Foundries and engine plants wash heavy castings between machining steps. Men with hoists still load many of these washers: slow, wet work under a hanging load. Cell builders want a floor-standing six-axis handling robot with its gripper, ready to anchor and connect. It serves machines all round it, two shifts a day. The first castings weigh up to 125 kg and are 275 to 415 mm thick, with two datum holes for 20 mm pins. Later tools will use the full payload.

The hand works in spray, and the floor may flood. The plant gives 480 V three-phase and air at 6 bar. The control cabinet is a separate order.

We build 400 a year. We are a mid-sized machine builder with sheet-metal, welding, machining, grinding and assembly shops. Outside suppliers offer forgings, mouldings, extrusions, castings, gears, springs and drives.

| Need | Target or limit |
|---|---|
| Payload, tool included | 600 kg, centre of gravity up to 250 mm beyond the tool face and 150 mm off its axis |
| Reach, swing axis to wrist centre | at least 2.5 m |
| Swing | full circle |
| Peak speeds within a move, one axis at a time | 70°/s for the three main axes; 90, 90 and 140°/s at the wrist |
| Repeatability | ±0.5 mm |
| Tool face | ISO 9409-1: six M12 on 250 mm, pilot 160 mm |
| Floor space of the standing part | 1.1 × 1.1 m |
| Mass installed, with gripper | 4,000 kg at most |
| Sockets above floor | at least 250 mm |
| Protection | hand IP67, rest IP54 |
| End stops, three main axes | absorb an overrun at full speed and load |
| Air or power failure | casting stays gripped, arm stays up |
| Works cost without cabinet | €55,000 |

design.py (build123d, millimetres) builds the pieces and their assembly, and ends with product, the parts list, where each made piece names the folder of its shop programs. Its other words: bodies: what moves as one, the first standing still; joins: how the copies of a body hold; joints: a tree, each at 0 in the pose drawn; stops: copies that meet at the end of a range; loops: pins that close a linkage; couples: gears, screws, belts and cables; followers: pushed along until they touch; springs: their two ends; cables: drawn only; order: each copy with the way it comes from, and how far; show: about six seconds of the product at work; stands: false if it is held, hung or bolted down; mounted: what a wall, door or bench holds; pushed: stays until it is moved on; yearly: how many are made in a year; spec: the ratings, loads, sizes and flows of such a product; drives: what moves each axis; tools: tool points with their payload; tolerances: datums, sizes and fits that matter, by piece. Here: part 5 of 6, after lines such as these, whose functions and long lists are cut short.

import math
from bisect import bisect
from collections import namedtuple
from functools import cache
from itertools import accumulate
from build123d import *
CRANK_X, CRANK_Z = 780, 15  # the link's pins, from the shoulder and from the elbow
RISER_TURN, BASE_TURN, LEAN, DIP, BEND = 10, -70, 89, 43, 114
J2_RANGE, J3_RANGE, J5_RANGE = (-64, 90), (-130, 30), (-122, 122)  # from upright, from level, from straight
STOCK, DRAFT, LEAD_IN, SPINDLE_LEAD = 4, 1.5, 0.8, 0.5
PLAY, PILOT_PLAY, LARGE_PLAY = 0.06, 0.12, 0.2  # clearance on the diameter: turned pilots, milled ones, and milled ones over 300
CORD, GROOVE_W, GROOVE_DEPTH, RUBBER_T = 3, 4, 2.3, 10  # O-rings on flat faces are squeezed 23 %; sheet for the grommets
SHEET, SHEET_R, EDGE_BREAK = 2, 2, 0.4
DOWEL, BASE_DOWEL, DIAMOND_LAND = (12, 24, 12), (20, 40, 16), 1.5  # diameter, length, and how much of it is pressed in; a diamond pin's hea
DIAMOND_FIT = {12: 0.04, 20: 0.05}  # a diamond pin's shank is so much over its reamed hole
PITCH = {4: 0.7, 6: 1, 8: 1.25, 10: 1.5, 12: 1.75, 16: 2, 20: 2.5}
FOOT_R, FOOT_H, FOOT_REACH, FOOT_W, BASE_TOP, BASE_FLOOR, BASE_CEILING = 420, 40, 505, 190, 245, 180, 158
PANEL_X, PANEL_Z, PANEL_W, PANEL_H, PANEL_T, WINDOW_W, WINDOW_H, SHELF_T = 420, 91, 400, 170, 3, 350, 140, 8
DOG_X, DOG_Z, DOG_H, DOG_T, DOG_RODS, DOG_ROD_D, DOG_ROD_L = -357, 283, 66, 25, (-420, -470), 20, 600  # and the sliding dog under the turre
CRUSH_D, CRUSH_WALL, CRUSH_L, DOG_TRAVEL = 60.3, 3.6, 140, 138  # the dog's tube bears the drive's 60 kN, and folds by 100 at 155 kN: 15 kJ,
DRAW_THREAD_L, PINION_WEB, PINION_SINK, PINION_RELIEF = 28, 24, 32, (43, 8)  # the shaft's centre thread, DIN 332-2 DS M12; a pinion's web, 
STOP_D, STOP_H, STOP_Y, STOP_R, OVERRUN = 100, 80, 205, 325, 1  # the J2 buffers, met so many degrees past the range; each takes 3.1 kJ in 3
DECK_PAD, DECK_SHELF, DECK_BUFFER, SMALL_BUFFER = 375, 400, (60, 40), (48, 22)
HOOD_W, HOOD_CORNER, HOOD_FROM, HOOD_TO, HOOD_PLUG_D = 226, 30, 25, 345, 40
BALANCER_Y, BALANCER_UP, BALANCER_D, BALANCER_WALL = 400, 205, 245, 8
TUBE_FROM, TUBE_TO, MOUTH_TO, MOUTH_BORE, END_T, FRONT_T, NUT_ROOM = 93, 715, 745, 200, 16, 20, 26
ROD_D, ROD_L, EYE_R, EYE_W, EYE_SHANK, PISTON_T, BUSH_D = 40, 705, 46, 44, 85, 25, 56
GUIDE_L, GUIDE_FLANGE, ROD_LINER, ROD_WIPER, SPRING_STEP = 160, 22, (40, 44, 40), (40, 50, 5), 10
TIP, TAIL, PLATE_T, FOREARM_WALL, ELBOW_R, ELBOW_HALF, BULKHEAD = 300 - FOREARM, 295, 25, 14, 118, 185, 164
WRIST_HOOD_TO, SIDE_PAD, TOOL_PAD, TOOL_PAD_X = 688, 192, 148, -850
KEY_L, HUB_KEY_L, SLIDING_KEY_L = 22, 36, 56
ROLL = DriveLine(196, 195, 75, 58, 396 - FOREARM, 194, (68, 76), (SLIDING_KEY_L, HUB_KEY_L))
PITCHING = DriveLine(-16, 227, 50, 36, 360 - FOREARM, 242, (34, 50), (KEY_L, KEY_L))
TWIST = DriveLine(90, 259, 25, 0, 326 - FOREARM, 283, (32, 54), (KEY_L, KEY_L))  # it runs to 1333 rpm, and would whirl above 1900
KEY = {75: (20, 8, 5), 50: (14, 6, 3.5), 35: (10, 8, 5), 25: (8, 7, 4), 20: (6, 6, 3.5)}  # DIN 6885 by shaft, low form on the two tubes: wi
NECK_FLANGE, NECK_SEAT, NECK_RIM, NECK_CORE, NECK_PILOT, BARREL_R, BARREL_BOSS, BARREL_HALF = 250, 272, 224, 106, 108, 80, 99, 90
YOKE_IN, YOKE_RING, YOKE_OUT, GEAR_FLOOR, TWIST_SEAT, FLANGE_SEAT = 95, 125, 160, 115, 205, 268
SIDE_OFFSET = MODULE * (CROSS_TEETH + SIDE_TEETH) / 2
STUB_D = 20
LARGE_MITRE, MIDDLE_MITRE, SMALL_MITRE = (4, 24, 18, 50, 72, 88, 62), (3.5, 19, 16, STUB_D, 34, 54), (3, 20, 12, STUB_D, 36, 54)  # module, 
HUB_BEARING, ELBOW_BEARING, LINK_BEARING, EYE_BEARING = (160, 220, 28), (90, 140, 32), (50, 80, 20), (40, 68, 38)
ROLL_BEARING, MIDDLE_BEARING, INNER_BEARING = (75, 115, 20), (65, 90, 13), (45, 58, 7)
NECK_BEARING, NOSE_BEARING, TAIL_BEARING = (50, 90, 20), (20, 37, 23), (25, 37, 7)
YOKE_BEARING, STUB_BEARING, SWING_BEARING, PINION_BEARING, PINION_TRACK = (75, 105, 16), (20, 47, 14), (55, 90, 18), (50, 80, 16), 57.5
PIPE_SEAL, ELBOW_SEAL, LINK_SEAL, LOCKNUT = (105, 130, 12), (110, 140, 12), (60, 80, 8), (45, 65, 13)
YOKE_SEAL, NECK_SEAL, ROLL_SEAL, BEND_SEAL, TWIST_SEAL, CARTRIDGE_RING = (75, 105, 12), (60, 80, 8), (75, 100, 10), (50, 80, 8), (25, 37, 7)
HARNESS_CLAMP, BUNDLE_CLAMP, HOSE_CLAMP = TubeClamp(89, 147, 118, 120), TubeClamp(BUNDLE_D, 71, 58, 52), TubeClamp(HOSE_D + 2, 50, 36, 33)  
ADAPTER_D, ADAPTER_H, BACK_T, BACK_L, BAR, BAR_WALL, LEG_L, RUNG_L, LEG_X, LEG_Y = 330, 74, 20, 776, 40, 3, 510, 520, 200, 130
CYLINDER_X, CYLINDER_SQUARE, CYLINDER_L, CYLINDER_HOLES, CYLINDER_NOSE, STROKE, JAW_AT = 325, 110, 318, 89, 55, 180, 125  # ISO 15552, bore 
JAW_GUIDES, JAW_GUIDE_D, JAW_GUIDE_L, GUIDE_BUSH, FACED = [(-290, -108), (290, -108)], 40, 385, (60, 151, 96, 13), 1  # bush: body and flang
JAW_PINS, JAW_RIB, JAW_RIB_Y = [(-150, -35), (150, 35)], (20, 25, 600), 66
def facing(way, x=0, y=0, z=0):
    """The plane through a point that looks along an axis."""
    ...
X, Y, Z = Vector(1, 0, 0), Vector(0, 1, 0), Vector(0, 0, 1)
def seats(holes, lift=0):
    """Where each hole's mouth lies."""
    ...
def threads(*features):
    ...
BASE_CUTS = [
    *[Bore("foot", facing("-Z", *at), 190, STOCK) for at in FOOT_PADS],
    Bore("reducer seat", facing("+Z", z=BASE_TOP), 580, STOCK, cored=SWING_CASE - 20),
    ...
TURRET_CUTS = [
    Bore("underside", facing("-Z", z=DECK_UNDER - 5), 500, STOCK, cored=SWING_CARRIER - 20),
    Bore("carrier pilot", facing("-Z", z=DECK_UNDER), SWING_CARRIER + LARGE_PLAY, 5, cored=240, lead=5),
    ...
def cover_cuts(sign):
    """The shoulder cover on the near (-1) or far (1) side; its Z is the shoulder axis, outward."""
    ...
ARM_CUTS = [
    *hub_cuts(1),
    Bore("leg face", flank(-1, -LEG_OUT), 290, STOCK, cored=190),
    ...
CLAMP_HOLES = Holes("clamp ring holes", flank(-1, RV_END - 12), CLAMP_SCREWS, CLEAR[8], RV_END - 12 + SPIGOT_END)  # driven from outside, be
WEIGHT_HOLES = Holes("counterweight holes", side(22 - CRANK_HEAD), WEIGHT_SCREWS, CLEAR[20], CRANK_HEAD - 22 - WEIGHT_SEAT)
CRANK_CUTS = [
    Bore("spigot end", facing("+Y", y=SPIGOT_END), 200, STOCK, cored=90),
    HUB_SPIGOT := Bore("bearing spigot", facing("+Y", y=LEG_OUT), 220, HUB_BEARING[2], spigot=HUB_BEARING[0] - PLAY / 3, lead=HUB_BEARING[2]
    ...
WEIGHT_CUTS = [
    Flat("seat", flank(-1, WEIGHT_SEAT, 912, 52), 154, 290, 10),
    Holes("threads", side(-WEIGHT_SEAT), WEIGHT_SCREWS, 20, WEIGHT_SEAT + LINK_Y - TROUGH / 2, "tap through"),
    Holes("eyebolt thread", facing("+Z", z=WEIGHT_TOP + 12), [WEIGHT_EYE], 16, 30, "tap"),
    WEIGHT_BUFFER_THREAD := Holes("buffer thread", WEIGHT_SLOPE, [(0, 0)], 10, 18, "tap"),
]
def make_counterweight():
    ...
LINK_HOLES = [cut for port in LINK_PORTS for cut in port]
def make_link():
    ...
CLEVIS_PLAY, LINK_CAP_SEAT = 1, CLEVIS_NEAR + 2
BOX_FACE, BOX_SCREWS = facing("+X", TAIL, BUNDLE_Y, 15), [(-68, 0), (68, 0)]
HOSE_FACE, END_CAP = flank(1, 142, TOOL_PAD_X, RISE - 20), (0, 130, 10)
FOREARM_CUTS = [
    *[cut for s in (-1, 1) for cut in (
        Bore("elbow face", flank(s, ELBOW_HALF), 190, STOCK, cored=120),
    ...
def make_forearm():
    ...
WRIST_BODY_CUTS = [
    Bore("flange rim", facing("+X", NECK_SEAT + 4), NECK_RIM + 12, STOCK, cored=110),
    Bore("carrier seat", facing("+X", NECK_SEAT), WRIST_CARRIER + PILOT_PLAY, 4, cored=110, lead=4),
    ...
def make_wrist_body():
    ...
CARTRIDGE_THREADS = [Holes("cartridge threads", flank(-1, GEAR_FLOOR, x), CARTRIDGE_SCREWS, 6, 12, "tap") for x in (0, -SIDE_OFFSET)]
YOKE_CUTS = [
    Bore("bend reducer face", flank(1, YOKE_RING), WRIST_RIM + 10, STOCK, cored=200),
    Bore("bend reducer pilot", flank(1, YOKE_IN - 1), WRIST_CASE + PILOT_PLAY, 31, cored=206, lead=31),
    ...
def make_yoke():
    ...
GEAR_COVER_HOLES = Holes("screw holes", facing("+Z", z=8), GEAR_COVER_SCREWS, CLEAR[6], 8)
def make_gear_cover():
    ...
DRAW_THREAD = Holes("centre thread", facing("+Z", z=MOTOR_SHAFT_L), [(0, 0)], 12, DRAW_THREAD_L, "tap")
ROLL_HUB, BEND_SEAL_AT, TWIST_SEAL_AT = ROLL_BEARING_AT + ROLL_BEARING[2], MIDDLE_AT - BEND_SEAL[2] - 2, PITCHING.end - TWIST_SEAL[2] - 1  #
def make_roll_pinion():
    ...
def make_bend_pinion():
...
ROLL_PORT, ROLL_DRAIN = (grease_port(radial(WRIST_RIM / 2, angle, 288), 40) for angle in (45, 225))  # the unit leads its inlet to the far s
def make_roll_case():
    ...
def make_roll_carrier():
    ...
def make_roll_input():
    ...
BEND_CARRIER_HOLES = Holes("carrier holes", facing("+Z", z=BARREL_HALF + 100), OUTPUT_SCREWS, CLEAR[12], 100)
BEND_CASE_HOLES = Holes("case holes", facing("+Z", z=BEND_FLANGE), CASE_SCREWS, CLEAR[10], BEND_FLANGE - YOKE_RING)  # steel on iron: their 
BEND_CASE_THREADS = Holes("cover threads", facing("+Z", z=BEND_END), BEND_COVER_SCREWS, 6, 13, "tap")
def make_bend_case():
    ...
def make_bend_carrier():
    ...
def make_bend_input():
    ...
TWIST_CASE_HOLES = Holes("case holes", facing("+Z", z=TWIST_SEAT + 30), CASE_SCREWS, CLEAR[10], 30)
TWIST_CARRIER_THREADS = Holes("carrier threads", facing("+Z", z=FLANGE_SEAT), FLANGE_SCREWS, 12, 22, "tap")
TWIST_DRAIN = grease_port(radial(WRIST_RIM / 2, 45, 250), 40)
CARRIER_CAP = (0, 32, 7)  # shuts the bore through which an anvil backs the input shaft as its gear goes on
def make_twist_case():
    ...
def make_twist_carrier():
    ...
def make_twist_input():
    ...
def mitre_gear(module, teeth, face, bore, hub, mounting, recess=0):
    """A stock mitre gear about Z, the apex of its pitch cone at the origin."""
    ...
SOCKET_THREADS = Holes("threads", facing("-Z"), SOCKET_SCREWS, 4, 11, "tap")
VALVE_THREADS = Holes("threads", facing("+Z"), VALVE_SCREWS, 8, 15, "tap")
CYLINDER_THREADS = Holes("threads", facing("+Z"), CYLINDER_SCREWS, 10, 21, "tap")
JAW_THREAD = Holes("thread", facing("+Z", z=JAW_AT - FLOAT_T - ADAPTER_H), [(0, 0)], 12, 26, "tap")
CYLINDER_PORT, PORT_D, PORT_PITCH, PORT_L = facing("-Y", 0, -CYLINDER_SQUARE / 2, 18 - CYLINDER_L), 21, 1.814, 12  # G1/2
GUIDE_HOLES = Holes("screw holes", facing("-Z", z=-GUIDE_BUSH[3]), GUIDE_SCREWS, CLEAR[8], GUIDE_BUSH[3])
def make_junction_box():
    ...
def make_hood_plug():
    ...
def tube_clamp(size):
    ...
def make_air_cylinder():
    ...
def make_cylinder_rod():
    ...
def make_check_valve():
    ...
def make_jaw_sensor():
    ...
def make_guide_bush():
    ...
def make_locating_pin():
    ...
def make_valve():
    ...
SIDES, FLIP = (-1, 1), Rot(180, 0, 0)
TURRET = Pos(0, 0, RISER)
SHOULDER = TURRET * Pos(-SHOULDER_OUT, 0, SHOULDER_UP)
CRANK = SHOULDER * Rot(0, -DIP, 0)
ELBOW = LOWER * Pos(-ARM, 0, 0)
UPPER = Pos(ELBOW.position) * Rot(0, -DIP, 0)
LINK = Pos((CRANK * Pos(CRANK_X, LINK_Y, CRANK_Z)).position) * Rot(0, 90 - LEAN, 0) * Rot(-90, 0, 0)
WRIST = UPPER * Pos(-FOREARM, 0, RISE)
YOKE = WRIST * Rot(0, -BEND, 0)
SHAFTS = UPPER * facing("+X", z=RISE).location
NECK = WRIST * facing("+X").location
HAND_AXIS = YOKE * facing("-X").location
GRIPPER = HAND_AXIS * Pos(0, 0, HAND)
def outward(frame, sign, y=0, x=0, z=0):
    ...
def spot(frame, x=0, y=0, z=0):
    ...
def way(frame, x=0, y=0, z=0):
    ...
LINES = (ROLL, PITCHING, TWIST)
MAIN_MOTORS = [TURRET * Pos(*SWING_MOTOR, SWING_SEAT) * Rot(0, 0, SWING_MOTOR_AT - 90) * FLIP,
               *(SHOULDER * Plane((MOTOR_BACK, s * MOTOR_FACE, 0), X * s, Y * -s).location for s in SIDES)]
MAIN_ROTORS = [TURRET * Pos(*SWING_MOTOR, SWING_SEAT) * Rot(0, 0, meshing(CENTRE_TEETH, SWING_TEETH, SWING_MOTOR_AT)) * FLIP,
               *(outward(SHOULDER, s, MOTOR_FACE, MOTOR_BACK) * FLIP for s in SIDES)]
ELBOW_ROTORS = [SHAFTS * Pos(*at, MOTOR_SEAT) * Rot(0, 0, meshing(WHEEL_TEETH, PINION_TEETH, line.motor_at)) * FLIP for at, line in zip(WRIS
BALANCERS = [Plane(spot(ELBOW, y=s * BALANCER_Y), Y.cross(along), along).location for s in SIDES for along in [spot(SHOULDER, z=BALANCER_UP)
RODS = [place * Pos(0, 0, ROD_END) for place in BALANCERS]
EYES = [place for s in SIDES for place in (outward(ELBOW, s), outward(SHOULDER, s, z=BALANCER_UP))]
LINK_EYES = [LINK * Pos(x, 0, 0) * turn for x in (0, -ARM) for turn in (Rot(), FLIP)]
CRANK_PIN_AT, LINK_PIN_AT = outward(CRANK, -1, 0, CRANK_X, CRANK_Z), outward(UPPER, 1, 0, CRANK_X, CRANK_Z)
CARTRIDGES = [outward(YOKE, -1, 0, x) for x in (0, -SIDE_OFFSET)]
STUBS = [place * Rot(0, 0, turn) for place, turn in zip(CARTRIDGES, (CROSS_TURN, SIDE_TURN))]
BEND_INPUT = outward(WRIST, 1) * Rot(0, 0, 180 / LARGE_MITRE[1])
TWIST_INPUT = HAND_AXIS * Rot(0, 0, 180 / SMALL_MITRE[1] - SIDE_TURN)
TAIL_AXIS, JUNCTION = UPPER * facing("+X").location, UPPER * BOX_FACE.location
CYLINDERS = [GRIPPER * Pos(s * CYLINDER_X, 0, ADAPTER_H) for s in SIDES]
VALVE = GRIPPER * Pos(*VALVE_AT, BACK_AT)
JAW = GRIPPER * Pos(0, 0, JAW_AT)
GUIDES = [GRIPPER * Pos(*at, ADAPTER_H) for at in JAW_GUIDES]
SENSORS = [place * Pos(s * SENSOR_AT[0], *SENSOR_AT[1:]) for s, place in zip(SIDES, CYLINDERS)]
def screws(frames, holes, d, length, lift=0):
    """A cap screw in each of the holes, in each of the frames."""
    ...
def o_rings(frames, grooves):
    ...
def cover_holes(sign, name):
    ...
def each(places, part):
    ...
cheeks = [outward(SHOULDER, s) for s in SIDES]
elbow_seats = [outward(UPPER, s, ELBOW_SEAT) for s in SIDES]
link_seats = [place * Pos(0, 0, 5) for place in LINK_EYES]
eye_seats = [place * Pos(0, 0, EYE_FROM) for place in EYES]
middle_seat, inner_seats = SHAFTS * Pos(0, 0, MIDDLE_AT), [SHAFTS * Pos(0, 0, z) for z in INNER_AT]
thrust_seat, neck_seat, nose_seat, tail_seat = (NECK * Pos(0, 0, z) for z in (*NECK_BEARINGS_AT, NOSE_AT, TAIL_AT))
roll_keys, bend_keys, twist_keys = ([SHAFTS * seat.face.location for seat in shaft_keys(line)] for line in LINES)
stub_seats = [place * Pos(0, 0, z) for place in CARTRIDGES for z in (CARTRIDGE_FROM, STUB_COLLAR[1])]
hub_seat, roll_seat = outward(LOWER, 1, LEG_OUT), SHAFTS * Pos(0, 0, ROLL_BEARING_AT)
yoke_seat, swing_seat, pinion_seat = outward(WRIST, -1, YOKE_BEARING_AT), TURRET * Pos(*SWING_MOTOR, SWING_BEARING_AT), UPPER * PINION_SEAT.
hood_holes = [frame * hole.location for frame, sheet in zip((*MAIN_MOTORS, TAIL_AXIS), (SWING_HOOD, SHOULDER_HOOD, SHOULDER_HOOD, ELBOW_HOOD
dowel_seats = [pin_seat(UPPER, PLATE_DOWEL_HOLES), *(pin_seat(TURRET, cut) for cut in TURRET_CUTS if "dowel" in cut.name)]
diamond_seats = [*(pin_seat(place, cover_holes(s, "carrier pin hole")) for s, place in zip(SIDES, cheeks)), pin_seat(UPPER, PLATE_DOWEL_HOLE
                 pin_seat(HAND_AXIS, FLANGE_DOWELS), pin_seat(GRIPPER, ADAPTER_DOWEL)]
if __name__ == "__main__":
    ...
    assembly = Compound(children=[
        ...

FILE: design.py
        hub_seat * outer_ring(HUB_BEARING),  # Hub bearing outer-1
        outward(CRANK, 1) * make_clamp_ring(),  # Clamp ring-1
        *screws([CRANK], CLAMP_HOLES, 8, 90),  # Clamp ring screw
        CRANK * make_counterweight(),  # Counterweight-1
        *screws([CRANK], WEIGHT_HOLES, 20, 120),  # Counterweight screw
        LINK * make_link(),  # Link-1
        *each(link_seats, inner_ring(LINK_BEARING)),  # Link bearing inner
        *each(link_seats, outer_ring(LINK_BEARING)),  # Link bearing outer
        *each([place * Pos(0, 0, 26) for place in LINK_EYES], ring(*LINK_SEAL)),  # Link seal
        *each(LINK_EYES, make_seal_sleeve()),  # Seal sleeve
        *each(LINK_EYES[::2], make_bearing_spacer()),  # Bearing spacer
        CRANK_PIN_AT * make_crank_pin(),  # Crank pin-1
        *screws([CRANK_PIN_AT], CRANK_PIN_HOLES, 8, 30),  # Crank pin screw
        CRANK_PIN_AT * Pos(0, 0, NUT_SEAT - LOCKNUT[2]) * make_locknut(),  # Locknut-1
        LINK_PIN_AT * make_link_pin(),  # Link pin-1
        outward(UPPER, -1, -LINK_CAP_SEAT, CRANK_X, CRANK_Z) * make_link_cap(),  # Link cap-1
        outward(UPPER, -1, CAP_T - LINK_CAP_SEAT, CRANK_X, CRANK_Z) * countersunk_screw(35),  # Link cap screw-1
        UPPER * make_forearm(),  # Forearm-1
        *each(elbow_seats, inner_ring(ELBOW_BEARING)),  # Elbow bearing inner
        *each(elbow_seats, outer_ring(ELBOW_BEARING)),  # Elbow bearing outer
        *each([outward(UPPER, s, ELBOW_HALF - ELBOW_SEAL[2]) for s in SIDES], ring(*ELBOW_SEAL)),  # Elbow seal
        *each([place * Pos(0, 0, -END_CAP[2] - 1) for place in elbow_seats], ring(*END_CAP)),  # End cap
        *each([place * Pos(0, 0, ELBOW_BEARING[2]) for place in elbow_seats], ring(ELBOW_BEARING[0] + 0.1, ELBOW_SEAL[0] - 0.1, 1, lead=0)),  # Elbow shim
        *each(EYES[::2], make_elbow_pin()),  # Elbow pin
        *screws(EYES[::2], ELBOW_PIN_HOLES, 10, 25),  # Elbow pin screw
        UPPER * SIDE_THREADS.face.location * make_side_cover(),  # Side cover-1
        *screws([UPPER], SIDE_THREADS, 6, 12, PANEL_T),  # Side cover screw
        UPPER * HOSE_FACE.location * tube_clamp(HOSE_CLAMP),  # Hose clamp-1
        *screws([UPPER], HOSE_THREADS, 6, 45, HOSE_CLAMP.height),  # Hose clamp screw
        UPPER * BOX_FACE.location * make_junction_box(),  # Junction box-1
        *each([UPPER * BOX_FACE.location * Pos(*at, PANEL_T) for at in BOX_SCREWS], cap_screw(6, 16)),  # Junction box screw
        SHAFTS * Pos(0, 0, TAIL) * make_motor_plate(),  # Motor plate-1
        *screws([SHAFTS * Pos(0, 0, TAIL)], PLATE_HOLES, 12, 45),  # Motor plate screw
        *each(dowel_seats, dowel(*DOWEL)),  # Dowel
        *each(diamond_seats, diamond_pin(*DOWEL)),  # Diamond pin
        ELBOW_ROTORS[0] * make_roll_pinion(),  # Roll pinion-1
        pinion_seat * ring(PINION_BEARING[0], PINION_TRACK, PINION_BEARING[2]),  # Pinion bearing inner-1
        pinion_seat * ring(PINION_TRACK + PLAY, *PINION_BEARING[1:]),  # Pinion bearing outer-1
        ELBOW_ROTORS[1] * make_bend_pinion(),  # Bend pinion-1
        ELBOW_ROTORS[2] * make_twist_pinion(),  # Twist pinion-1
        *screws([MAIN_ROTORS[0], *ELBOW_ROTORS], DRAW_THREAD, 12, 45, PINION_WEB),  # Draw screw
        SHAFTS * make_roll_wheel(),  # Roll wheel-1
        SHAFTS * make_bend_wheel(),  # Bend wheel-1
        SHAFTS * make_twist_wheel(),  # Twist wheel-1
        SHAFTS * make_roll_shaft(),  # Roll shaft-1
        SHAFTS * make_bend_shaft(),  # Bend shaft-1
        SHAFTS * make_twist_shaft(),  # Twist shaft-1
        NECK * make_bend_coupling(),  # Bend coupling-1
        NECK * make_twist_coupling(),  # Twist coupling-1
        NECK * make_bend_spindle(),  # Bend spindle-1
        NECK * make_twist_spindle(),  # Twist spindle-1
        NECK * make_neck_cartridge(),  # Neck cartridge-1
        roll_keys[0] * key(ROLL.d, SLIDING_KEY_L),  # Long roll key-1
        roll_keys[1] * key(ROLL.d, HUB_KEY_L),  # Roll key-1
        NECK * BEND_SPINDLE_KEYS[1].face.location * key(PITCHING.d, SLIDING_KEY_L),  # Long bend key-1
        *each([*bend_keys, NECK * BEND_SPINDLE_KEYS[0].face.location], key(PITCHING.d)),  # Large key
        NECK * TWIST_SPINDLE_KEYS[1].face.location * key(TWIST.d, SLIDING_KEY_L),  # Long twist key-1
        *each(twist_keys, key(TWIST.d)),  # Twist key
        *each([NECK * TWIST_SPINDLE_KEYS[0].face.location, *(place * seat.face.location for place in STUBS for seat in STUB_KEYS)], key(STUB_D)),  # Small key
        roll_seat * inner_ring(ROLL_BEARING),  # Roll bearing inner-1
        roll_seat * outer_ring(ROLL_BEARING),  # Roll bearing outer-1

        middle_seat * inner_ring(MIDDLE_BEARING),  # Middle bearing inner-1
        middle_seat * outer_ring(MIDDLE_BEARING),  # Middle bearing outer-1
        *each(inner_seats, inner_ring(INNER_BEARING)),  # Core bearing inner
        *each(inner_seats, outer_ring(INNER_BEARING)),  # Core bearing outer
        neck_seat * inner_ring(NECK_BEARING),  # Neck bearing inner-1
        neck_seat * outer_ring(NECK_BEARING),  # Neck bearing outer-1
        thrust_seat * inner_ring(NECK_BEARING),  # Mitre bearing inner-1
        thrust_seat * outer_ring(NECK_BEARING),  # Mitre bearing outer-1
        nose_seat * inner_ring(NOSE_BEARING),  # Nose bearing inner-1
        nose_seat * outer_ring(NOSE_BEARING),  # Nose bearing outer-1
        tail_seat * inner_ring(TAIL_BEARING),  # Tail bearing inner-1
        tail_seat * outer_ring(TAIL_BEARING),  # Tail bearing outer-1
        *screws([NECK], NECK_HOLES, 6, 20),  # Neck cartridge screw
        NECK * Pos(0, 0, NECK_SEAL_AT) * ring(*NECK_SEAL),  # Neck seal-1
        UPPER * ROLL_SEAL_SEAT.face.location * ring(*ROLL_SEAL),  # Roll seal-1
        SHAFTS * Pos(0, 0, BEND_SEAL_AT) * ring(*BEND_SEAL),  # Bend seal-1
        *each([SHAFTS * Pos(0, 0, TWIST_SEAL_AT), NECK * Pos(0, 0, TAIL_SEAL_AT)], ring(*TWIST_SEAL)),  # Twist seal
        outward(WRIST, -1, BARREL_HALF - YOKE_SEAL[2]) * ring(*YOKE_SEAL),  # Yoke seal-1
        *o_rings([NECK, outward(YOKE, 1), HAND_AXIS], CASE_GROOVES),  # Case O-ring
        *o_rings([NECK, outward(WRIST, 1)], CARRIER_GROOVES),  # Carrier O-ring
        NECK * make_roll_case(),  # Roll reducer case-1
        NECK * make_roll_carrier(),  # Roll reducer carrier-1
        NECK * make_roll_input(),  # Roll reducer input-1
        *screws([NECK], ROLL_CASE_HOLES, 10, 30),  # Roll case screw
        WRIST * make_wrist_body(),  # Wrist body-1
        *screws([NECK], ROLL_CARRIER_HOLES, 12, 160),  # Neck screw
        *each([NECK, BEND_INPUT], mitre_gear(*LARGE_MITRE)),  # Large mitre gear
        *each([NECK, STUBS[0]], mitre_gear(*MIDDLE_MITRE)),  # Middle mitre gear
        *each([STUBS[1], TWIST_INPUT * Pos(0, 0, SIDE_OFFSET)], mitre_gear(*SMALL_MITRE)),  # Small mitre gear
        YOKE * make_yoke(),  # Yoke-1
        yoke_seat * inner_ring(YOKE_BEARING),  # Yoke bearing inner-1
        yoke_seat * outer_ring(YOKE_BEARING),  # Yoke bearing outer-1
        outward(YOKE, 1) * make_bend_case(),  # Bend reducer case-1
        outward(WRIST, 1) * make_bend_carrier(),  # Bend reducer carrier-1
        BEND_INPUT * make_bend_input(),  # Bend reducer input-1
        *screws([outward(WRIST, 1)], BEND_CARRIER_HOLES, 12, 120),  # Bend carrier screw
        *screws([outward(YOKE, 1)], BEND_CASE_HOLES, 10, 45),  # Bend case screw
        *o_rings([outward(YOKE, 1)], [BEND_COVER_GROOVE]),  # Cover O-ring
        outward(YOKE, 1) * make_bend_cover(),  # Bend cover-1
        *screws([outward(YOKE, 1)], BEND_COVER_HOLES, 6, 20),  # Bend cover screw
        *each(CARTRIDGES, make_cartridge()),  # Cartridge
        *each([place * CARTRIDGE_GROOVE.face.offset(GROOVE_W / 2).location for place in CARTRIDGES], o_ring(CARTRIDGE_RING)),  # Cartridge O-ring
        *screws(CARTRIDGES, CARTRIDGE_HOLES, 6, 16),  # Cartridge screw
        *each(STUBS, make_stub_shaft()),  # Stub shaft
        *each(stub_seats, inner_ring(STUB_BEARING)),  # Stub bearing inner
        *each(stub_seats, outer_ring(STUB_BEARING)),  # Stub bearing outer
        *each([place * Pos(0, 0, SMALL_MITRE[5]) for place in (*STUBS, NECK)], ring(STUB_D, 28, 1, lead=0)),  # Shim
        NECK * Pos(0, 0, LARGE_MITRE[5]) * ring(PITCHING.d, 62, 1, lead=0),  # Large shim-1
        STUBS[0] * make_cross_gear(),  # Cross gear-1
        STUBS[1] * make_side_gear(),  # Side gear-1
        outward(YOKE, -1, YOKE_OUT) * make_gear_cover(),  # Gear cover-1
        *screws([outward(YOKE, -1, YOKE_OUT)], GEAR_COVER_HOLES, 6, 20),  # Gear cover screw
        HAND_AXIS * make_twist_case(),  # Twist reducer case-1
        HAND_AXIS * make_twist_carrier(),  # Twist reducer carrier-1
        TWIST_INPUT * make_twist_input(),  # Twist reducer input-1
        HAND_AXIS * ring(*CARRIER_CAP, FLANGE_SEAT - CARRIER_CAP[2] - 1),  # Carrier cap-1
        *screws([HAND_AXIS], TWIST_CASE_HOLES, 10, 45),  # Twist case screw
        HAND_AXIS * make_tool_flange(),  # Tool flange-1
        *screws([HAND_AXIS], FLANGE_HOLES, 12, 30),  # Flange screw
        *each(EYES[1::2], make_balancer_pin()),  # Balancer pin
        *[screw for s, place in zip(SIDES, cheeks) for screw in screws([place], cover_holes(s, "pin screw hole"), 12, 35)],  # Balancer pin screw
        *each(eye_seats, inner_ring(EYE_BEARING)),  # Eye bearing inner
        *each(eye_seats, outer_ring(EYE_BEARING)),  # Eye bearing outer
        *each([place * Pos(0, 0, EYE_TO) for place in EYES], make_pin_cap()),  # Pin cap
        *each([place * Pos(0, 0, EYE_TO + CAP_T) for place in EYES], countersunk_screw(25)),  # Pin cap screw
        *each(BALANCERS, make_balancer_end()),  # Balancer end
        *each(BALANCERS, make_balancer_tube()),  # Balancer tube
        *each([place * facing("-X", -BALANCER_D / 2, 0, z).location for place in BALANCERS for z in (300, 670)], make_lifting_boss()),  # Lifting boss
        *each(BALANCERS, make_mouth_ring()),  # Mouth ring
        *each(BALANCERS, make_front_plate()),  # Front plate
        *screws(BALANCERS, FRONT_HOLES, 10, 30),  # Front plate screw
        *each(BALANCERS, make_rod_bush()),  # Rod bush
        *screws(BALANCERS, BUSH_HOLES, 6, 35),  # Bush screw
        *each([place * Pos(0, 0, z) for place in BALANCERS for z in LINERS_AT], ring(ROD_D + 0.1, *ROD_LINER[1:])),  # Rod liner
        *each([place * Pos(0, 0, WIPER_AT) for place in BALANCERS], ring(*ROD_WIPER)),  # Rod wiper
        *screws(BALANCERS, JACK_THREADS, 12, 16),  # Jack plug
        *each(RODS, make_balancer_rod()),  # Balancer rod
        *each(RODS, make_piston()),  # Piston
        *each([place * Pos(0, 0, SPRING_STEP) for place in RODS], make_spring_guide()),  # Spring guide
        *screws(RODS, PISTON_HOLES, 6, 45),  # Spring guide screw
        *each([place * Pos(0, 0, 32) for place in RODS], ring(0, 20, 80, -80, 1)),  # Piston stud
        *each([place * Pos(0, 0, -PISTON_T - 18) for place in RODS], hexagon_nut(20, 30, 18)),  # Piston nut
        *each(RODS, make_outer_spring()),  # Outer spring
        *each([place * Pos(0, 0, SPRING_STEP) for place in RODS], make_inner_spring()),  # Inner spring
        *each([place * Pos(0, 0, ROD_L + 30) for place in RODS], ring(0, 20, 60, -60, 1)),  # Eye stud
        *each([place * Pos(0, 0, ROD_L + EYE_SHANK) for place in RODS], make_rod_eye()),  # Rod eye
        MAIN_MOTORS[0] * make_swing_hood(),  # Swing hood-1
        MAIN_MOTORS[0] * Pos(0, 0, SWING_HOOD.start - SHEET) * make_swing_hood_top(),  # Swing hood top-1
        *each(MAIN_MOTORS[1:], make_shoulder_hood()),  # Shoulder hood
        *each([place * Pos(0, 0, -HOOD_TO - SHEET) for place in MAIN_MOTORS[1:]], make_shoulder_hood_end()),  # Shoulder hood end
        *each([place * hole.location for place in MAIN_MOTORS[1:] for hole in on_sheet(SHOULDER_HOOD, SHOULDER_HOOD.plugs)], make_hood_plug()),  # Hood plug
        TAIL_AXIS * make_elbow_hood(),  # Elbow hood-1
        TAIL_AXIS * Pos(0, 0, WRIST_HOOD_TO) * make_elbow_hood_end(),  # Elbow hood end-1
        *each(hood_holes, cap_screw(8, 12)),  # Hood screw
        GRIPPER * make_gripper_adapter(),  # Gripper adapter-1
        GRIPPER * Pos(0, 0, BACK_AT) * make_gripper_plate(),  # Gripper plate-1
        *screws([GRIPPER], ADAPTER_HOLES, 12, 70),  # Tool screw
        *screws([GRIPPER], ADAPTER_THREADS, 12, 45, BACK_T - FACED),  # Gripper screw
        *each([GRIPPER * Pos(x * LEG_X, y * LEG_Y, BACK_FACE) for y in SIDES for x in SIDES], make_gripper_leg()),  # Gripper leg
        *each([GRIPPER * facing("+X", -RUNG_L / 2, y * LEG_Y, BACK_FACE + LEG_L + BAR / 2).location for y in SIDES], make_gripper_rung()),  # Gripper rung
        *each(CYLINDERS, make_air_cylinder()),  # Air cylinder
        *each(CYLINDERS, make_cylinder_rod()),  # Cylinder rod
        *each([place * Pos(*at, BACK_T - FACED) for place in CYLINDERS for at in CYLINDER_SCREWS], cap_screw(10, 35)),  # Cylinder screw
        JAW * make_gripper_jaw(),  # Gripper jaw-1
        *each([JAW * facing("+X", -JAW_RIB[2] / 2, s * JAW_RIB_Y, -JAW_RIB[1] / 2).location for s in SIDES], make_jaw_rib()),  # Jaw rib
        *each([JAW * seat for seat in seats(JAW_PIN_THREADS)], make_locating_pin()),  # Locating pin
        *each([JAW * Pos(*at, FACED) for at in JAW_GUIDES], make_guide_rod()),  # Guide rod
        *screws([JAW], JAW_GUIDE_HOLES, 16, 45),  # Guide rod screw
        *each(GUIDES, make_guide_bush()),  # Guide bush
        *screws(GUIDES, GUIDE_HOLES, 8, 30),  # Guide bush screw
        *each([place * CYLINDER_PORT.location for place in CYLINDERS], make_check_valve()),  # Check valve
        *each(SENSORS, make_jaw_sensor()),  # Jaw sensor
        *each([place * JAW_THREAD.face.location * end for place in CYLINDERS for end in (Pos(), Pos(0, 0, 2 * FLOAT_L) * FLIP)], make_floating_bush()),  # Floating bush
        *screws(CYLINDERS, JAW_THREAD, 12, 55, 2 * FLOAT_L),  # Jaw screw
        VALVE * make_valve(),  # Valve-1
        *screws([VALVE], VALVE_THREADS, 8, 30, BACK_T),  # Valve screw
    ])


# ================================================================ pieces
YELLOW, GREY, BLACK = "#e3cd1c paint", "#6f747c paint", "#26242a paint"
IRON, GEAR_STEEL, PIN_STEEL = "ductile iron", "alloy steel 42CrMo4", "alloy steel 42CrMo4"
S235, S355, C45, DC01, STAINLESS = "mild steel S235", "structural steel S355", "steel C45", "steel DC01", "stainless steel 304"
MADE = {
    "Floor plate": (S235, BLACK), "Riser column": (S235, BLACK), "Riser top": (S235, "#b4b6bc paint"),
    "Base": (IRON, GREY, *BASE_CUTS), "Connector panel": (DC01, GREY), "Cable pipe": (S355, "steel"), "Turret": (IRON, YELLOW, *TURRET_CUTS),
    "Fork pocket": (S235, BLACK), "Pocket lug": (S355, BLACK), "Crank cover": (IRON, YELLOW, *cover_cuts(-1)), "Arm cover": (IRON, YELLOW, *cover_cuts(1)),
    "Lower arm": (IRON, YELLOW, *ARM_CUTS), "Crank": (IRON, YELLOW, *CRANK_CUTS), "Clamp ring": (C45, "blackened steel", CLAMP_THREADS),
    "Counterweight": ("cast iron", YELLOW, *WEIGHT_CUTS), "Link": (IRON, YELLOW, *LINK_HOLES), "Seal sleeve": (C45, "steel"), "Bearing spacer": (C45, "steel"),
    "Crank pin": (PIN_STEEL, "blackened steel"), "Link pin": (PIN_STEEL, "blackened steel", LINK_PIN_THREAD), "Elbow pin": (PIN_STEEL, "blackened steel", CAP_THREAD, *ELBOW_PIN_CUTS, *PIN_PORT),
    "Forearm": (IRON, YELLOW, *FOREARM_CUTS), "Motor plate": (S355, YELLOW, *MOTOR_PLATE_HOLES),
    **{name: (GEAR_STEEL, "steel") for name in ("Centre gear", "Swing pinion", "Roll pinion", "Bend pinion", "Twist pinion", "Roll wheel", "Bend wheel", "Twist wheel", "Cross gear", "Side gear")},
    **{name: (PIN_STEEL, "steel") for name in ("Roll shaft", "Bend shaft", "Twist shaft", "Stub shaft", "Bend spindle", "Twist spindle", "Bend coupling", "Twist coupling")},
    "Wrist body": (IRON, YELLOW, *WRIST_BODY_CUTS), "Yoke": (IRON, YELLOW, *YOKE_CUTS, *CARTRIDGE_THREADS), "Bend cover": ("aluminium 6061-T6", YELLOW, *BEND_DRAIN),
    "Cartridge": (C45, "steel"), "Gear cover": ("aluminium A356", YELLOW), "Tool flange": (C45, "blackened steel", *FLANGE_CUTS),
    "Balancer pin": (PIN_STEEL, "blackened steel", CAP_THREAD, SHANK_THREAD), "Pin cap": (C45, "blackened steel"), "Balancer end": ("cast steel", YELLOW, JACK_THREADS),
    "Balancer tube": (S355, YELLOW), "Lifting boss": (S235, YELLOW, LIFTING_THREAD), "Mouth ring": (S355, YELLOW, MOUTH_THREADS),
    "Front plate": (S355, YELLOW, *FRONT_PLATE_CUTS), "Rod bush": (C45, YELLOW, *BUSH_PORT), "Balancer rod": ("hardened shaft steel", "chrome", *ROD_THREADS),
    "Piston": (C45, "steel"), "Outer spring": ("spring steel", "blackened steel"), "Inner spring": ("spring steel", "blackened steel"), "Rod eye": (IRON, YELLOW, *ROD_EYE_CUTS),
    **{name: (DC01, YELLOW) for name in ("Cable bracket", "Arm plate", "Side cover", "Swing hood", "Swing hood top", "Shoulder hood", "Shoulder hood end", "Elbow hood", "Elbow hood end")},
    "Gripper adapter": ("aluminium 6061-T6", "aluminium", ADAPTER_THREADS), "Spring guide": ("acetal (POM)", "black plastic", SLEEVE_THREADS),
    "Gripper plate": (STAINLESS, "stainless steel", *BACK_HOLES), "Gripper jaw": (STAINLESS, "stainless steel", *JAW_HOLES), "Guide rod": ("hardened shaft steel", "chrome", GUIDE_THREAD),
    **{name: (STAINLESS, "stainless steel") for name in ("Gripper leg", "Gripper rung", "Jaw rib", "Floating bush", "Dog rod")},
    "Riser rib": (S235, BLACK), "Clamp shelf": (S235, GREY, SHELF_THREADS), "Neck cartridge": (C45, "steel"), "Link cap": (C45, YELLOW),
    "Striker": (PIN_STEEL, "blackened steel"), "Stop dog": (S355, GREY), "Crush tube": (S235, GREY), "Pipe collar": ("acetal (POM)", "black plastic"),
    "Harness grommet": ("rubber NBR", "black rubber"), "Cheek grommet": ("rubber NBR", "black rubber"),
}
SCREWS = {  # size and count; class 12.9, in black zinc flake. All screws, studs and nuts get thread locker
    "Base screw": ("M20x90", 8), "Socket screw": ("M4x12", 16), "Panel screw": ("M6x16", 6), "Swing case screw": ("M16x70", 18), "Centre gear screw": ("M8x40", 6),
    "Deck screw": ("M16x80", 16), "Pipe screw": ("M6x20", 4), "Bracket screw": ("M8x12", 2), "Lug screw": ("M16x45", 8), "Motor screw": ("M12x40", 24),
    "Hub screw": ("M16x80", 36), "Ring screw": ("M16x50", 42), "Carrier screw": ("M16x80", 42), "Arm plate screw": ("M8x12", 3), "Clamp ring screw": ("M8x90", 6),
    "Counterweight screw": ("M20x120", 3), "Crank pin screw": ("M8x30", 6), "Elbow pin screw": ("M10x25", 12),
    "Side cover screw": ("M6x12", 4), "Junction box screw": ("M6x16", 2), "Motor plate screw": ("M12x45", 6), "Roll case screw": ("M10x30", 16),
    "Neck screw": ("M12x160", 16), "Bend carrier screw": ("M12x120", 16), "Bend case screw": ("M10x45", 16), "Bend cover screw": ("M6x20", 8), "Cartridge screw": ("M6x16", 8),
    "Gear cover screw": ("M6x20", 7), "Twist case screw": ("M10x45", 16), "Flange screw": ("M12x30", 16), "Front plate screw": ("M10x30", 12),
    "Bush screw": ("M6x35", 8), "Hood screw": ("M8x12", 10), "Tool screw": ("M12x70", 6), "Cylinder screw": ("M10x35", 8), "Jaw screw": ("M12x55", 2), "Valve screw": ("M8x30", 2),
    "Drain screw": ("M12x16", 2), "Jack plug": ("M12x16", 4), "Guide rod screw": ("M16x45", 2), "Guide bush screw": ("M8x30", 8), "Gripper screw": ("M12x45", 6),
    "Neck cartridge screw": ("M6x20", 8), "Spring guide screw": ("M6x45", 8), "Draw screw": ("M12x45", 4),
    "Harness clamp screw": ("M6x130", 4), "Bundle clamp screw": ("M6x70", 2), "Hose clamp screw": ("M6x45", 2), "Balancer pin screw": ("M12x35", 2), "Earth screw": ("M6x12", 1),
}
PAINTED_OVER = ("Counterweight screw", "Side cover screw", "Gear cover screw", "Bend cover screw")
BEARINGS = {
    "Hub": "sealed ball bearing 61932-2RS/C4 160x220x28", "Link": "tapered roller bearing 32010 50x80x20", "Elbow": "tapered roller bearing 32018 90x140x32",
    "Eye": "sealed cylindrical roller bearing SL045008-PP 40x68x38", "Roll": "sealed ball bearing 6015-2RS 75x115x20", "Middle": "sealed ball bearing 61913-2RS 65x90x13",
    "Core": "sealed ball bearing 61809-2RS 45x58x7", "Neck": "sealed ball bearing 6210-2RS 50x90x20", "Yoke": "sealed ball bearing 61915-2RS 75x105x16",
    "Stub": "angular contact ball bearing 7204 20x47x14", "Mitre": "angular contact ball bearing 7210 50x90x20",
    "Nose": "needle roller and angular contact ball bearing NKIA 5904/C3 20x37x23", "Tail": "sealed ball bearing 61805-2RS/C3 25x37x7",
    "Swing": "open ball bearing 6011/C3 55x90x18", "Pinion": "separable cylindrical roller bearing NU 1010/C3 50x80x16",
}
MAIN_MOTOR = "AC servo motor 480 V 7 kW, 52 Nm and 32 A at stall, 4000 rpm at most, with winding thermistor, 90 V brake of 60 Nm and absolute encoder"
WRIST_MOTOR = "AC servo motor 480 V 4.5 kW, 22 Nm and 14 A at stall, 4000 rpm at most, with winding thermistor, 90 V brake of 35 Nm and absolute encoder"


def bought(name, finish, kg=0, *tapped, material="steel"):
    return {"bought": name, "finish": finish, "material": material, **({"grams": 1000 * kg} if kg else {}), **({"threads": threads(*tapped)} if tapped else {})}


def reducer(joint, name, case_kg, carrier_kg, input_kg, carrier_threads=(), input_threads=(), case_threads=()):
    return {f"{joint} reducer case": bought(name, "blackened steel", case_kg, *case_threads), f"{joint} reducer carrier": bought(name, "steel", carrier_kg, *carrier_threads),
            f"{joint} reducer input": bought(name, "steel", input_kg, *input_threads)}


def servo(kind, name, stator_kg, rotor_kg, *tapped):
    return {f"{kind} stator": bought(name, BLACK, stator_kg, *tapped), f"{kind} rotor": bought(name, "steel", rotor_kg, DRAW_THREAD), f"{kind} brake": bought(name, BLACK, 6),
            f"{kind} encoder": bought(name, "#c0281e plastic", 0.7, material="PBT-GF30")}


PIECES = {
    **{name: {"folder": name.lower().replace(" ", "_"), "material": material, "finish": finish, "threads": threads(*cuts) + [CRANK_PIN_THREAD] * (name == "Crank pin")}
       for name, (material, finish, *cuts) in MADE.items()},
    **{name: {"bought": f"ISO4762 {size}", "finish": YELLOW if name in PAINTED_OVER else "blackened steel"} for name, (size, _) in SCREWS.items()},
    **{f"{place} bearing {part}": bought(name, "steel") for place, name in BEARINGS.items() for part in ("inner", "outer")},
    **servo("Main", MAIN_MOTOR, 27, 13, *STATOR_THREADS), **servo("Wrist", WRIST_MOTOR, 17, 8),
    **reducer("Swing", "hollow cycloidal reducer 75:1, 8 kNm, with main bearings", 62, 92, 7, [SWING_CARRIER_THREADS], [SWING_SLEEVE_THREADS]),
    **reducer("Shoulder", "cycloidal reducer 300:1, 12.5 kNm, with main bearings and offset input gear", 42, 72, 3.5, [RV_CARRIER_THREADS]),
    **reducer("Roll", "sealed hollow cycloidal reducer 80:1, 3.7 kNm, with main bearings for 9 kNm of tilt", 13, 33, 1.5, case_threads=[*ROLL_PORT, *ROLL_DRAIN]),
    **reducer("Bend", "cycloidal reducer 80:1, 3.7 kNm, with main bearings and output seal", 13, 25, 3.3, case_threads=[BEND_CASE_THREADS]),
    **reducer("Twist", "cycloidal reducer 80:1, 1.9 kNm, with main bearings and output seal", 13, 14, 0.6, [TWIST_CARRIER_THREADS], case_threads=TWIST_DRAIN),
    "Large mitre gear": bought("hardened mitre gear module 4, 24 teeth, bore 50", "steel"),
    "Middle mitre gear": bought("hardened mitre gear module 3.5, 19 teeth, bore 20", "steel"),
    "Small mitre gear": bought("hardened mitre gear module 3, 20 teeth, bore 20", "steel"),

    **{name: bought("parallel key DIN 6885 {}x{}x{}".format(*KEY[shaft][:2], length), "steel") for name, shaft, length in (
        ("Long roll key", ROLL.d, SLIDING_KEY_L), ("Roll key", ROLL.d, HUB_KEY_L), ("Long bend key", PITCHING.d, SLIDING_KEY_L), ("Large key", PITCHING.d, KEY_L),
        ("Long twist key", TWIST.d, SLIDING_KEY_L), ("Twist key", TWIST.d, KEY_L), ("Small key", STUB_D, KEY_L))},
    "Large shim": bought("shim ring DIN 988 50x62x1", "steel"),
    "Shim": bought("shim ring DIN 988 20x28x1", "steel"), "Elbow shim": bought("shim ring DIN 988 90x110x1", "steel"),  # picked at assembly: they set backlash and preload
    "Dowel": {"bought": "ISO2338 12x24"}, "Base dowel": {"bought": "ISO2338 20x40"}, "Dog screw": {"bought": "ISO4026 M8x20"},
    **{name: bought(f"hardened diamond locating pin {d}x{length}, shank {d + DIAMOND_FIT[d]:g} x {shank}, head {d - PLAY:g}", "steel") for name, (d, length, shank) in (("Diamond pin", DOWEL), ("Base diamond pin", BASE_DOWEL))},
    "Base washer": {"bought": "ISO7089 M20"}, "Base nut": {"bought": "ISO4032 M20"},  # hardened washers, and nuts of class 12; 530 N m
    "Locknut": {**bought("self-locking locknut KMK9 M45x1.5", "steel"), "threads": [{"male": False, "d": LOCKNUT[0], "pitch": 1.5, "from": [0, 0, 0], "to": [0, 0, LOCKNUT[2]]}]},
    "Pin cap screw": {"bought": "ISO10642 M10x25", "finish": "blackened steel"}, "Link cap screw": {"bought": "ISO10642 M10x35", "finish": "blackened steel"},
    "Piston stud": {"bought": "ROD M20x80"}, "Eye stud": {"bought": "ROD M20x60"}, "Piston nut": {"bought": "ISO4032 M20"},
    **{f"{place} O-ring": {"bought": f"ORING {bore}x{CORD}", "material": "rubber NBR"} for place, bore in (("Motor", 109), ("Swing", 478), ("Shoulder", 109), ("Hub", 372), ("Case", 222), ("Carrier", 140), ("Cover", 190), ("Cartridge", CARTRIDGE_RING))},
    "End cap": bought("rubber-coated end cap 130x10", "black rubber", 0.12, material="rubber NBR"),
    "Carrier cap": bought("rubber-coated end cap 32x7", "black rubber", 0.01, material="rubber NBR"),
    "Drain plug": {"bought": "ISO4026 M8x8", "finish": "zinc steel"},
    "Earth terminal": bought("crimp ring terminal M6 for the 10 mm2 earth lead", "tin", 0.004, material="copper"), "Earth nut": {"bought": "ISO4032 M6"},
    "Earth lock washer": bought("toothed lock washer DIN 6798 A 6.4", "steel"),
    **{name: bought(f"tube clamp DIN 3015-1 for {size.d}, with cover plate", finish, kg, material="aluminium")
       for name, size, finish, kg in (("Harness clamp", HARNESS_CLAMP, YELLOW, 0.9), ("Bundle clamp", BUNDLE_CLAMP, YELLOW, 0.25), ("Hose clamp", HOSE_CLAMP, "aluminium", 0.11))},
    **{name: bought("shaft seal {}x{}x{}".format(*size), "black rubber", material="rubber NBR") for name, size in (
        ("Pipe seal", PIPE_SEAL), ("Link seal", LINK_SEAL), ("Elbow seal", ELBOW_SEAL), ("Yoke seal", YOKE_SEAL), ("Neck seal", NECK_SEAL), ("Roll seal", ROLL_SEAL),
        ("Bend seal", BEND_SEAL), ("Twist seal", TWIST_SEAL))},
    **{name: {**bought(f"polyurethane buffer {d}x{height}, 92 Shore A, with M{stud} stud", "black rubber", kg, material="polyurethane rubber"),
              "threads": [{"male": True, "d": stud, "pitch": PITCH[stud], "from": [0, 0, 0], "to": [0, 0, -1.5 * stud]}]}
       for name, (d, height), stud, kg in (("Buffer", SMALL_BUFFER, 10, 0.09), ("Deck buffer", DECK_BUFFER, 10, 0.2), ("Arm buffer", (STOP_D, STOP_H), 12, 1))},
    "Grease nipple": {**bought("grease nipple DIN 71412 A M8", "zinc steel"), "threads": [{"male": True, "d": 8, "pitch": PITCH[8], "from": [0, 0, 0], "to": [0, 0, -5]}]},
    "Hood plug": bought("blanking plug 40", "#b08a2e plastic", 0.012, material="LDPE"),
    "Rod liner": bought("wrapped bronze bush ISO 3547 40x44x40, acetal-lined, with grease pockets", "bronze", material="bronze"),
    "Rod wiper": bought("press-in rod wiper 40x50x5", "black rubber", material="rubber NBR"),
    "Socket": bought("keyed modular panel socket size 24, 1000 V: nine contacts of 70 A, six of 16 A and earth", "aluminium", 0.7, SOCKET_THREADS, material="aluminium"),
    "Signal socket": bought("keyed modular panel socket size 24: 60 contacts of 250 V 10 A, and air", "aluminium", 0.5, SOCKET_THREADS, material="aluminium"),
    "Battery box": bought("battery box 6 V with four alkaline D cells and a 0.5 A fuse", "black plastic", 0.75, SOCKET_THREADS, material="ABS"),
    "Junction box": bought("junction box IP67 with terminals and eight cable glands", BLACK, 0.9, material="aluminium"),
    "Air cylinder": {**bought("pneumatic cylinder ISO 15552 100x180, rod tapped M12", "aluminium", 4.5, material="aluminium"),
                     "threads": [*threads(CYLINDER_THREADS), {"male": False, "d": PORT_D, "pitch": PORT_PITCH, "from": CYLINDER_PORT.origin, "to": CYLINDER_PORT.offset(-PORT_L - 2).origin}]},
    "Cylinder rod": bought("pneumatic cylinder ISO 15552 100x180, rod tapped M12", "chrome", 1.9, JAW_THREAD),
    "Valve": bought("5/3 solenoid valve 24 V 2 W, vented centre, on a manifold with pressure switch and two sensor inputs", "aluminium", 0.7, VALVE_THREADS, material="aluminium"),
    "Check valve": {**bought("pilot-operated check valve G1/2", "aluminium", 0.15, material="aluminium"),
                    "threads": [{"male": True, "d": PORT_D, "pitch": PORT_PITCH, "from": [0, 0, 0], "to": [0, 0, -PORT_L]}]},
    "Jaw sensor": bought("clip-in piston position sensor 24 V 1 W, for the cylinder's slot", "black plastic", 0.05, material="PA6"),
    "Guide bush": bought("flanged linear plain bearing 40x60x151 with a dry-running polymer liner", "aluminium", 0.75, material="aluminium"),
    "Locating pin": {**bought("hardened stainless locating pin 20 with seating collar and M16 stud", "stainless steel", material="stainless steel"),
                     "threads": [{"male": True, "d": 16, "pitch": PITCH[16], "from": [0, 0, 0], "to": [0, 0, -18]}]},
}


def copies(name, *numbers):
    """Copies by their numbers; without any, all screws of that name, or the only copy."""
    return [f"{name}-{k}" for k in numbers or range(1, SCREWS.get(name, ("", 1))[1] + 1)]


def every(*names):
    return [copy for name in names for copy in copies(name)]


def nth(k, *names):
    """The first or second of a pair of like groups: that copy of each piece, and that half of each set of screws."""
    return [copy for name in names for half in [SCREWS.get(name, ("", 2))[1] // 2] for copy in copies(name, *range(half * (k - 1) + 1, half * k + 1))]


def motor_case(kind, k):
    return nth(k, f"{kind} stator", f"{kind} brake", f"{kind} encoder")


def motor_screws(k):
    return copies("Motor screw", *range(4 * k - 3, 4 * k + 1))


# ================================================================ bodies, joints and drives
BODIES = {
    "base": ["Base-1"],
    "dog": ["Stop dog-1", "Crush tube-1", "Stop dog-2"],
    "turret": [*every("Turret", "Swing reducer carrier", "Deck screw", "Cable pipe", "Pipe screw", "Cable bracket", "Bracket screw", "Lug screw", "Crank cover", "Arm cover",
                      "Ring screw", "Carrier screw", "Swing hood", "Swing hood top", "Swing bearing outer", "Balancer pin screw"),
               *nth(2, "Harness clamp", "Harness clamp screw"), *copies("Harness grommet", 4, 5, 6), *copies("Dowel", 2, 3), *copies("Diamond pin", 1, 2),
               *(c for k in (1, 2) for c in nth(k, "Fork pocket", "Shoulder reducer carrier", "Balancer pin", "Shoulder hood", "Shoulder hood end", "Hood plug",
                                               "Shoulder O-ring", "Cheek grommet", "Pipe collar", "Deck buffer", "Arm buffer", "Dog rod", "Dog screw")),
               *(c for k in (1, 2, 3) for c in (*motor_case("Main", k), *motor_screws(k), *nth(k, "Motor O-ring", "Grease nipple"))), *copies("Pocket lug", 1, 2, 3, 4),
               *(c for k in (2, 4) for c in nth(k, "Eye bearing inner", "Pin cap", "Pin cap screw")), *copies("Hood screw", *range(1, 7))],
    "lower arm": [*every("Lower arm", "Arm plate", "Arm plate screw", "Bundle clamp", "Bundle clamp screw", "Hub bearing outer", "Elbow pin screw"), *nth(2, "Shoulder reducer case", "Hub screw", "Hub O-ring", "Drain plug"),
                  "Buffer-1", *copies("Grease nipple", 7, 8),
                  *(c for k in (1, 2) for c in nth(k, "Elbow pin", "Elbow shim", "Elbow bearing inner")), *(c for k in (1, 3) for c in nth(k, "Eye bearing inner", "Pin cap", "Pin cap screw"))],
    "crank": [*every("Crank", "Hub bearing inner", "Clamp ring", "Clamp ring screw", "Counterweight", "Counterweight screw", "Crank pin", "Crank pin screw", "Locknut"),
              *nth(1, "Shoulder reducer case", "Hub screw", "Hub O-ring", "Drain plug"), *copies("Buffer", 2, 3), *copies("Link bearing inner", 1, 2), *copies("Seal sleeve", 1, 2), "Bearing spacer-1"],
    "link": ["Link-1", *copies("Link bearing outer", 1, 2, 3, 4), *copies("Link seal", 1, 2, 3, 4), *copies("Grease nipple", 9, 10)],
    "forearm": [*every("Forearm", "Link pin", "Link cap", "Link cap screw", "Side cover", "Side cover screw", "Junction box", "Junction box screw", "Motor plate", "Motor plate screw",
                       "Roll bearing outer", "Roll reducer case", "Roll case screw", "Elbow hood", "Elbow hood end", "Hose clamp", "Hose clamp screw", "Roll seal", "Pinion bearing outer"),
                *copies("Grease nipple", 4, 6), *copies("Drain plug", 3, 4), "Drain screw-2", "Case O-ring-1", "Core bearing outer-2", "Dowel-1", "Diamond pin-3",
                *(c for k in (1, 2) for c in nth(k, "Elbow bearing outer", "Elbow seal", "End cap")), *copies("Link bearing inner", 3, 4), *copies("Seal sleeve", 3, 4), "Bearing spacer-2",
                *(c for k in (1, 2, 3) for c in (*motor_case("Wrist", k), *motor_screws(k + 3), f"Motor O-ring-{k + 3}")), *copies("Hood screw", 7, 8, 9, 10)],
    "wrist": [*every("Wrist body", "Roll reducer carrier", "Neck screw", "Neck cartridge", "Mitre bearing outer", "Neck bearing outer", "Yoke bearing outer", "Bend reducer carrier", "Bend carrier screw",
                     "Neck cartridge screw", "Neck seal", "Yoke seal"), *copies("Carrier O-ring", 1, 2)],
    "yoke": [*every("Yoke", "Yoke bearing inner", "Bend reducer case", "Bend case screw", "Cover O-ring", "Bend cover", "Bend cover screw", "Cartridge screw", "Gear cover", "Gear cover screw",
                    "Twist reducer case", "Twist case screw"), *copies("Cartridge", 1, 2), *copies("Stub bearing outer", 1, 2, 3, 4), *copies("Case O-ring", 2, 3),
             "Grease nipple-5", *copies("Drain plug", 5, 6), *copies("Cartridge O-ring", 1, 2)],
    "flange": [*every("Tool flange", "Twist reducer carrier", "Carrier cap", "Flange screw", "Gripper adapter", "Gripper plate", "Tool screw", "Cylinder screw", "Valve", "Valve screw", "Guide bush screw", "Gripper screw"),
               *copies("Diamond pin", 4, 5), *copies("Gripper leg", 1, 2, 3, 4), *copies("Gripper rung", 1, 2), *(c for k in (1, 2) for c in nth(k, "Air cylinder", "Guide bush", "Check valve", "Jaw sensor"))],
    "jaw": [*every("Gripper jaw", "Jaw screw", "Guide rod screw"), *copies("Floating bush", 1, 2, 3, 4), *(c for k in (1, 2) for c in nth(k, "Cylinder rod", "Jaw rib", "Locating pin", "Guide rod"))],
    **{f"balancer {k}": [*nth(k, "Balancer tube", "Balancer end", "Mouth ring", "Front plate", "Front plate screw", "Rod bush", "Bush screw", "Rod wiper", "Jack plug", "Outer spring", "Inner spring"),
                         *copies("Lifting boss", 2 * k - 1, 2 * k), *copies("Rod liner", 2 * k - 1, 2 * k), f"Grease nipple-{k + 10}", f"Eye bearing outer-{2 * k - 1}"] for k in (1, 2)},
    **{f"balancer rod {k}": [*nth(k, "Balancer rod", "Piston", "Piston stud", "Piston nut", "Eye stud", "Rod eye", "Spring guide", "Spring guide screw"), f"Eye bearing outer-{2 * k}"] for k in (1, 2)},
    "J1 input": every("Swing reducer input", "Centre gear", "Centre gear screw"),
    "J1 rotor": ["Main rotor-1", "Swing pinion-1", "Draw screw-1", "Swing bearing inner-1"],
    "J2 rotor": ["Main rotor-3", "Shoulder reducer input-2"],
    "J3 rotor": ["Main rotor-2", "Shoulder reducer input-1"],
    "J4 rotor": ["Wrist rotor-1", "Roll pinion-1", "Draw screw-2", "Pinion bearing inner-1"],
    "J5 rotor": ["Wrist rotor-2", "Bend pinion-1", "Draw screw-3"],
    "J6 rotor": ["Wrist rotor-3", "Twist pinion-1", "Draw screw-4"],
    "J4 shaft": every("Roll shaft", "Roll wheel", "Roll reducer input", "Roll bearing inner", "Long roll key", "Roll key", "Middle bearing outer", "Bend seal"),
    "J5 shaft": [*every("Bend shaft", "Bend wheel", "Bend coupling", "Bend spindle", "Large mitre gear", "Large shim", "Long bend key", "Middle bearing inner", "Core bearing outer",
                        "Mitre bearing inner", "Neck bearing inner", "Nose bearing outer", "Tail bearing outer"), *copies("Large key", 1, 2, 3), *copies("Twist seal", 1, 2)],
    "J6 shaft": [*every("Twist shaft", "Twist wheel", "Twist coupling", "Twist spindle", "Middle mitre gear", "Long twist key", "Small key", "Nose bearing inner", "Tail bearing inner"),
                 "Shim-3", *copies("Twist key", 1, 2), *copies("Core bearing inner", 1, 2)],
    "J5 input": ["Bend reducer input-1", "Large mitre gear-2"],
    "J6 cross shaft": ["Stub shaft-1", "Cross gear-1", "Middle mitre gear-2", "Shim-1", *copies("Small key", 2, 3), *copies("Stub bearing inner", 1, 2)],
    "J6 side shaft": ["Stub shaft-2", "Side gear-1", "Small mitre gear-1", "Shim-2", *copies("Small key", 4, 5), *copies("Stub bearing inner", 3, 4)],
    "J6 input": ["Twist reducer input-1", "Small mitre gear-2"],
}


def hinge(name, on, moves, frame, axis, travel=None):
    return {"name": name, "type": "hinge", "on": on, "moves": moves, "at": frame.position, "axis": way(frame, *axis), **({"range": travel} if travel else {})}


def spindle(name, on, frame):
    return hinge(name, on, name, frame, Z)


# J2 and J3 limit each other: J2 + J3 stays between -68 and 73, with a buffer just past either end. Each range is given as if the other axis made room
JOINTS = [
    hinge("J1", "base", "turret", TURRET, Z, [BASE_TURN - 180, BASE_TURN + 180]),
    {"name": "dog", "type": "slide", "on": "turret", "moves": "dog", "at": spot(TURRET, DOG_RODS[0], 0, DOG_Z), "axis": Y, "range": [-DOG_TRAVEL, DOG_TRAVEL]},
    hinge("J2", "turret", "lower arm", SHOULDER, -Y, [end - LEAN for end in J2_RANGE]),
    hinge("J3", "turret", "crank", SHOULDER, Y, [end + DIP for end in J3_RANGE]),
    hinge("elbow", "lower arm", "forearm", ELBOW, Y),
    hinge("link", "crank", "link", LINK, Z),
    hinge("J4", "forearm", "wrist", WRIST, X, [-360, 360]),  # with this tool's hose the controller keeps J4 + J6 within a full turn either way
    hinge("J5", "wrist", "yoke", WRIST, Y, [end + BEND for end in J5_RANGE]),
    hinge("J6", "yoke", "flange", GRIPPER, Z, [-360, 360]),  # this tool's cylinders pass the forearm while J5 is within 60; beyond that the controller keeps J6 within 45 of 0, or 30 of 180
    *(hinge(f"balancer {k}", "lower arm", f"balancer {k}", place, Y) for k, place in enumerate(BALANCERS, 1)),
    *({"name": f"balancer rod {k}", "type": "slide", "on": f"balancer {k}", "moves": f"balancer rod {k}", "at": spot(place, z=SPRING_SEAT), "axis": way(place, z=1),
       "range": [TUBE_FROM + STOCK + PISTON_T - ROD_END, 10]} for k, place in enumerate(BALANCERS, 1)),  # no stops of its own: the lower arm moves it by 224
    {"name": "jaw", "type": "slide", "on": "flange", "moves": "jaw", "at": CYLINDERS[0].position, "axis": way(GRIPPER, z=1), "range": [0, STROKE]},
    spindle("J1 input", "turret", TURRET * Pos(0, 0, BASE_TOP)),
    *(spindle(f"J{k} rotor", "turret", place) for k, place in zip((1, 3, 2), MAIN_ROTORS)),
    *(spindle(f"J{k} rotor", "forearm", place) for k, place in zip((4, 5, 6), ELBOW_ROTORS)),
    *(spindle(f"J{k} shaft", "forearm", SHAFTS * Pos(0, 0, line.wheel_x)) for k, line in zip((4, 5, 6), LINES)),
    spindle("J5 input", "wrist", BEND_INPUT), spindle("J6 cross shaft", "yoke", STUBS[0]), spindle("J6 side shaft", "yoke", STUBS[1]), spindle("J6 input", "yoke", TWIST_INPUT),
]


def couple(follows, drive, ratio, follower, driver):
    return {"follows": follows, "drive": drive, "ratio": ratio, "between": [follower, driver], **({"unit": True} if "reducer" in driver else {})}
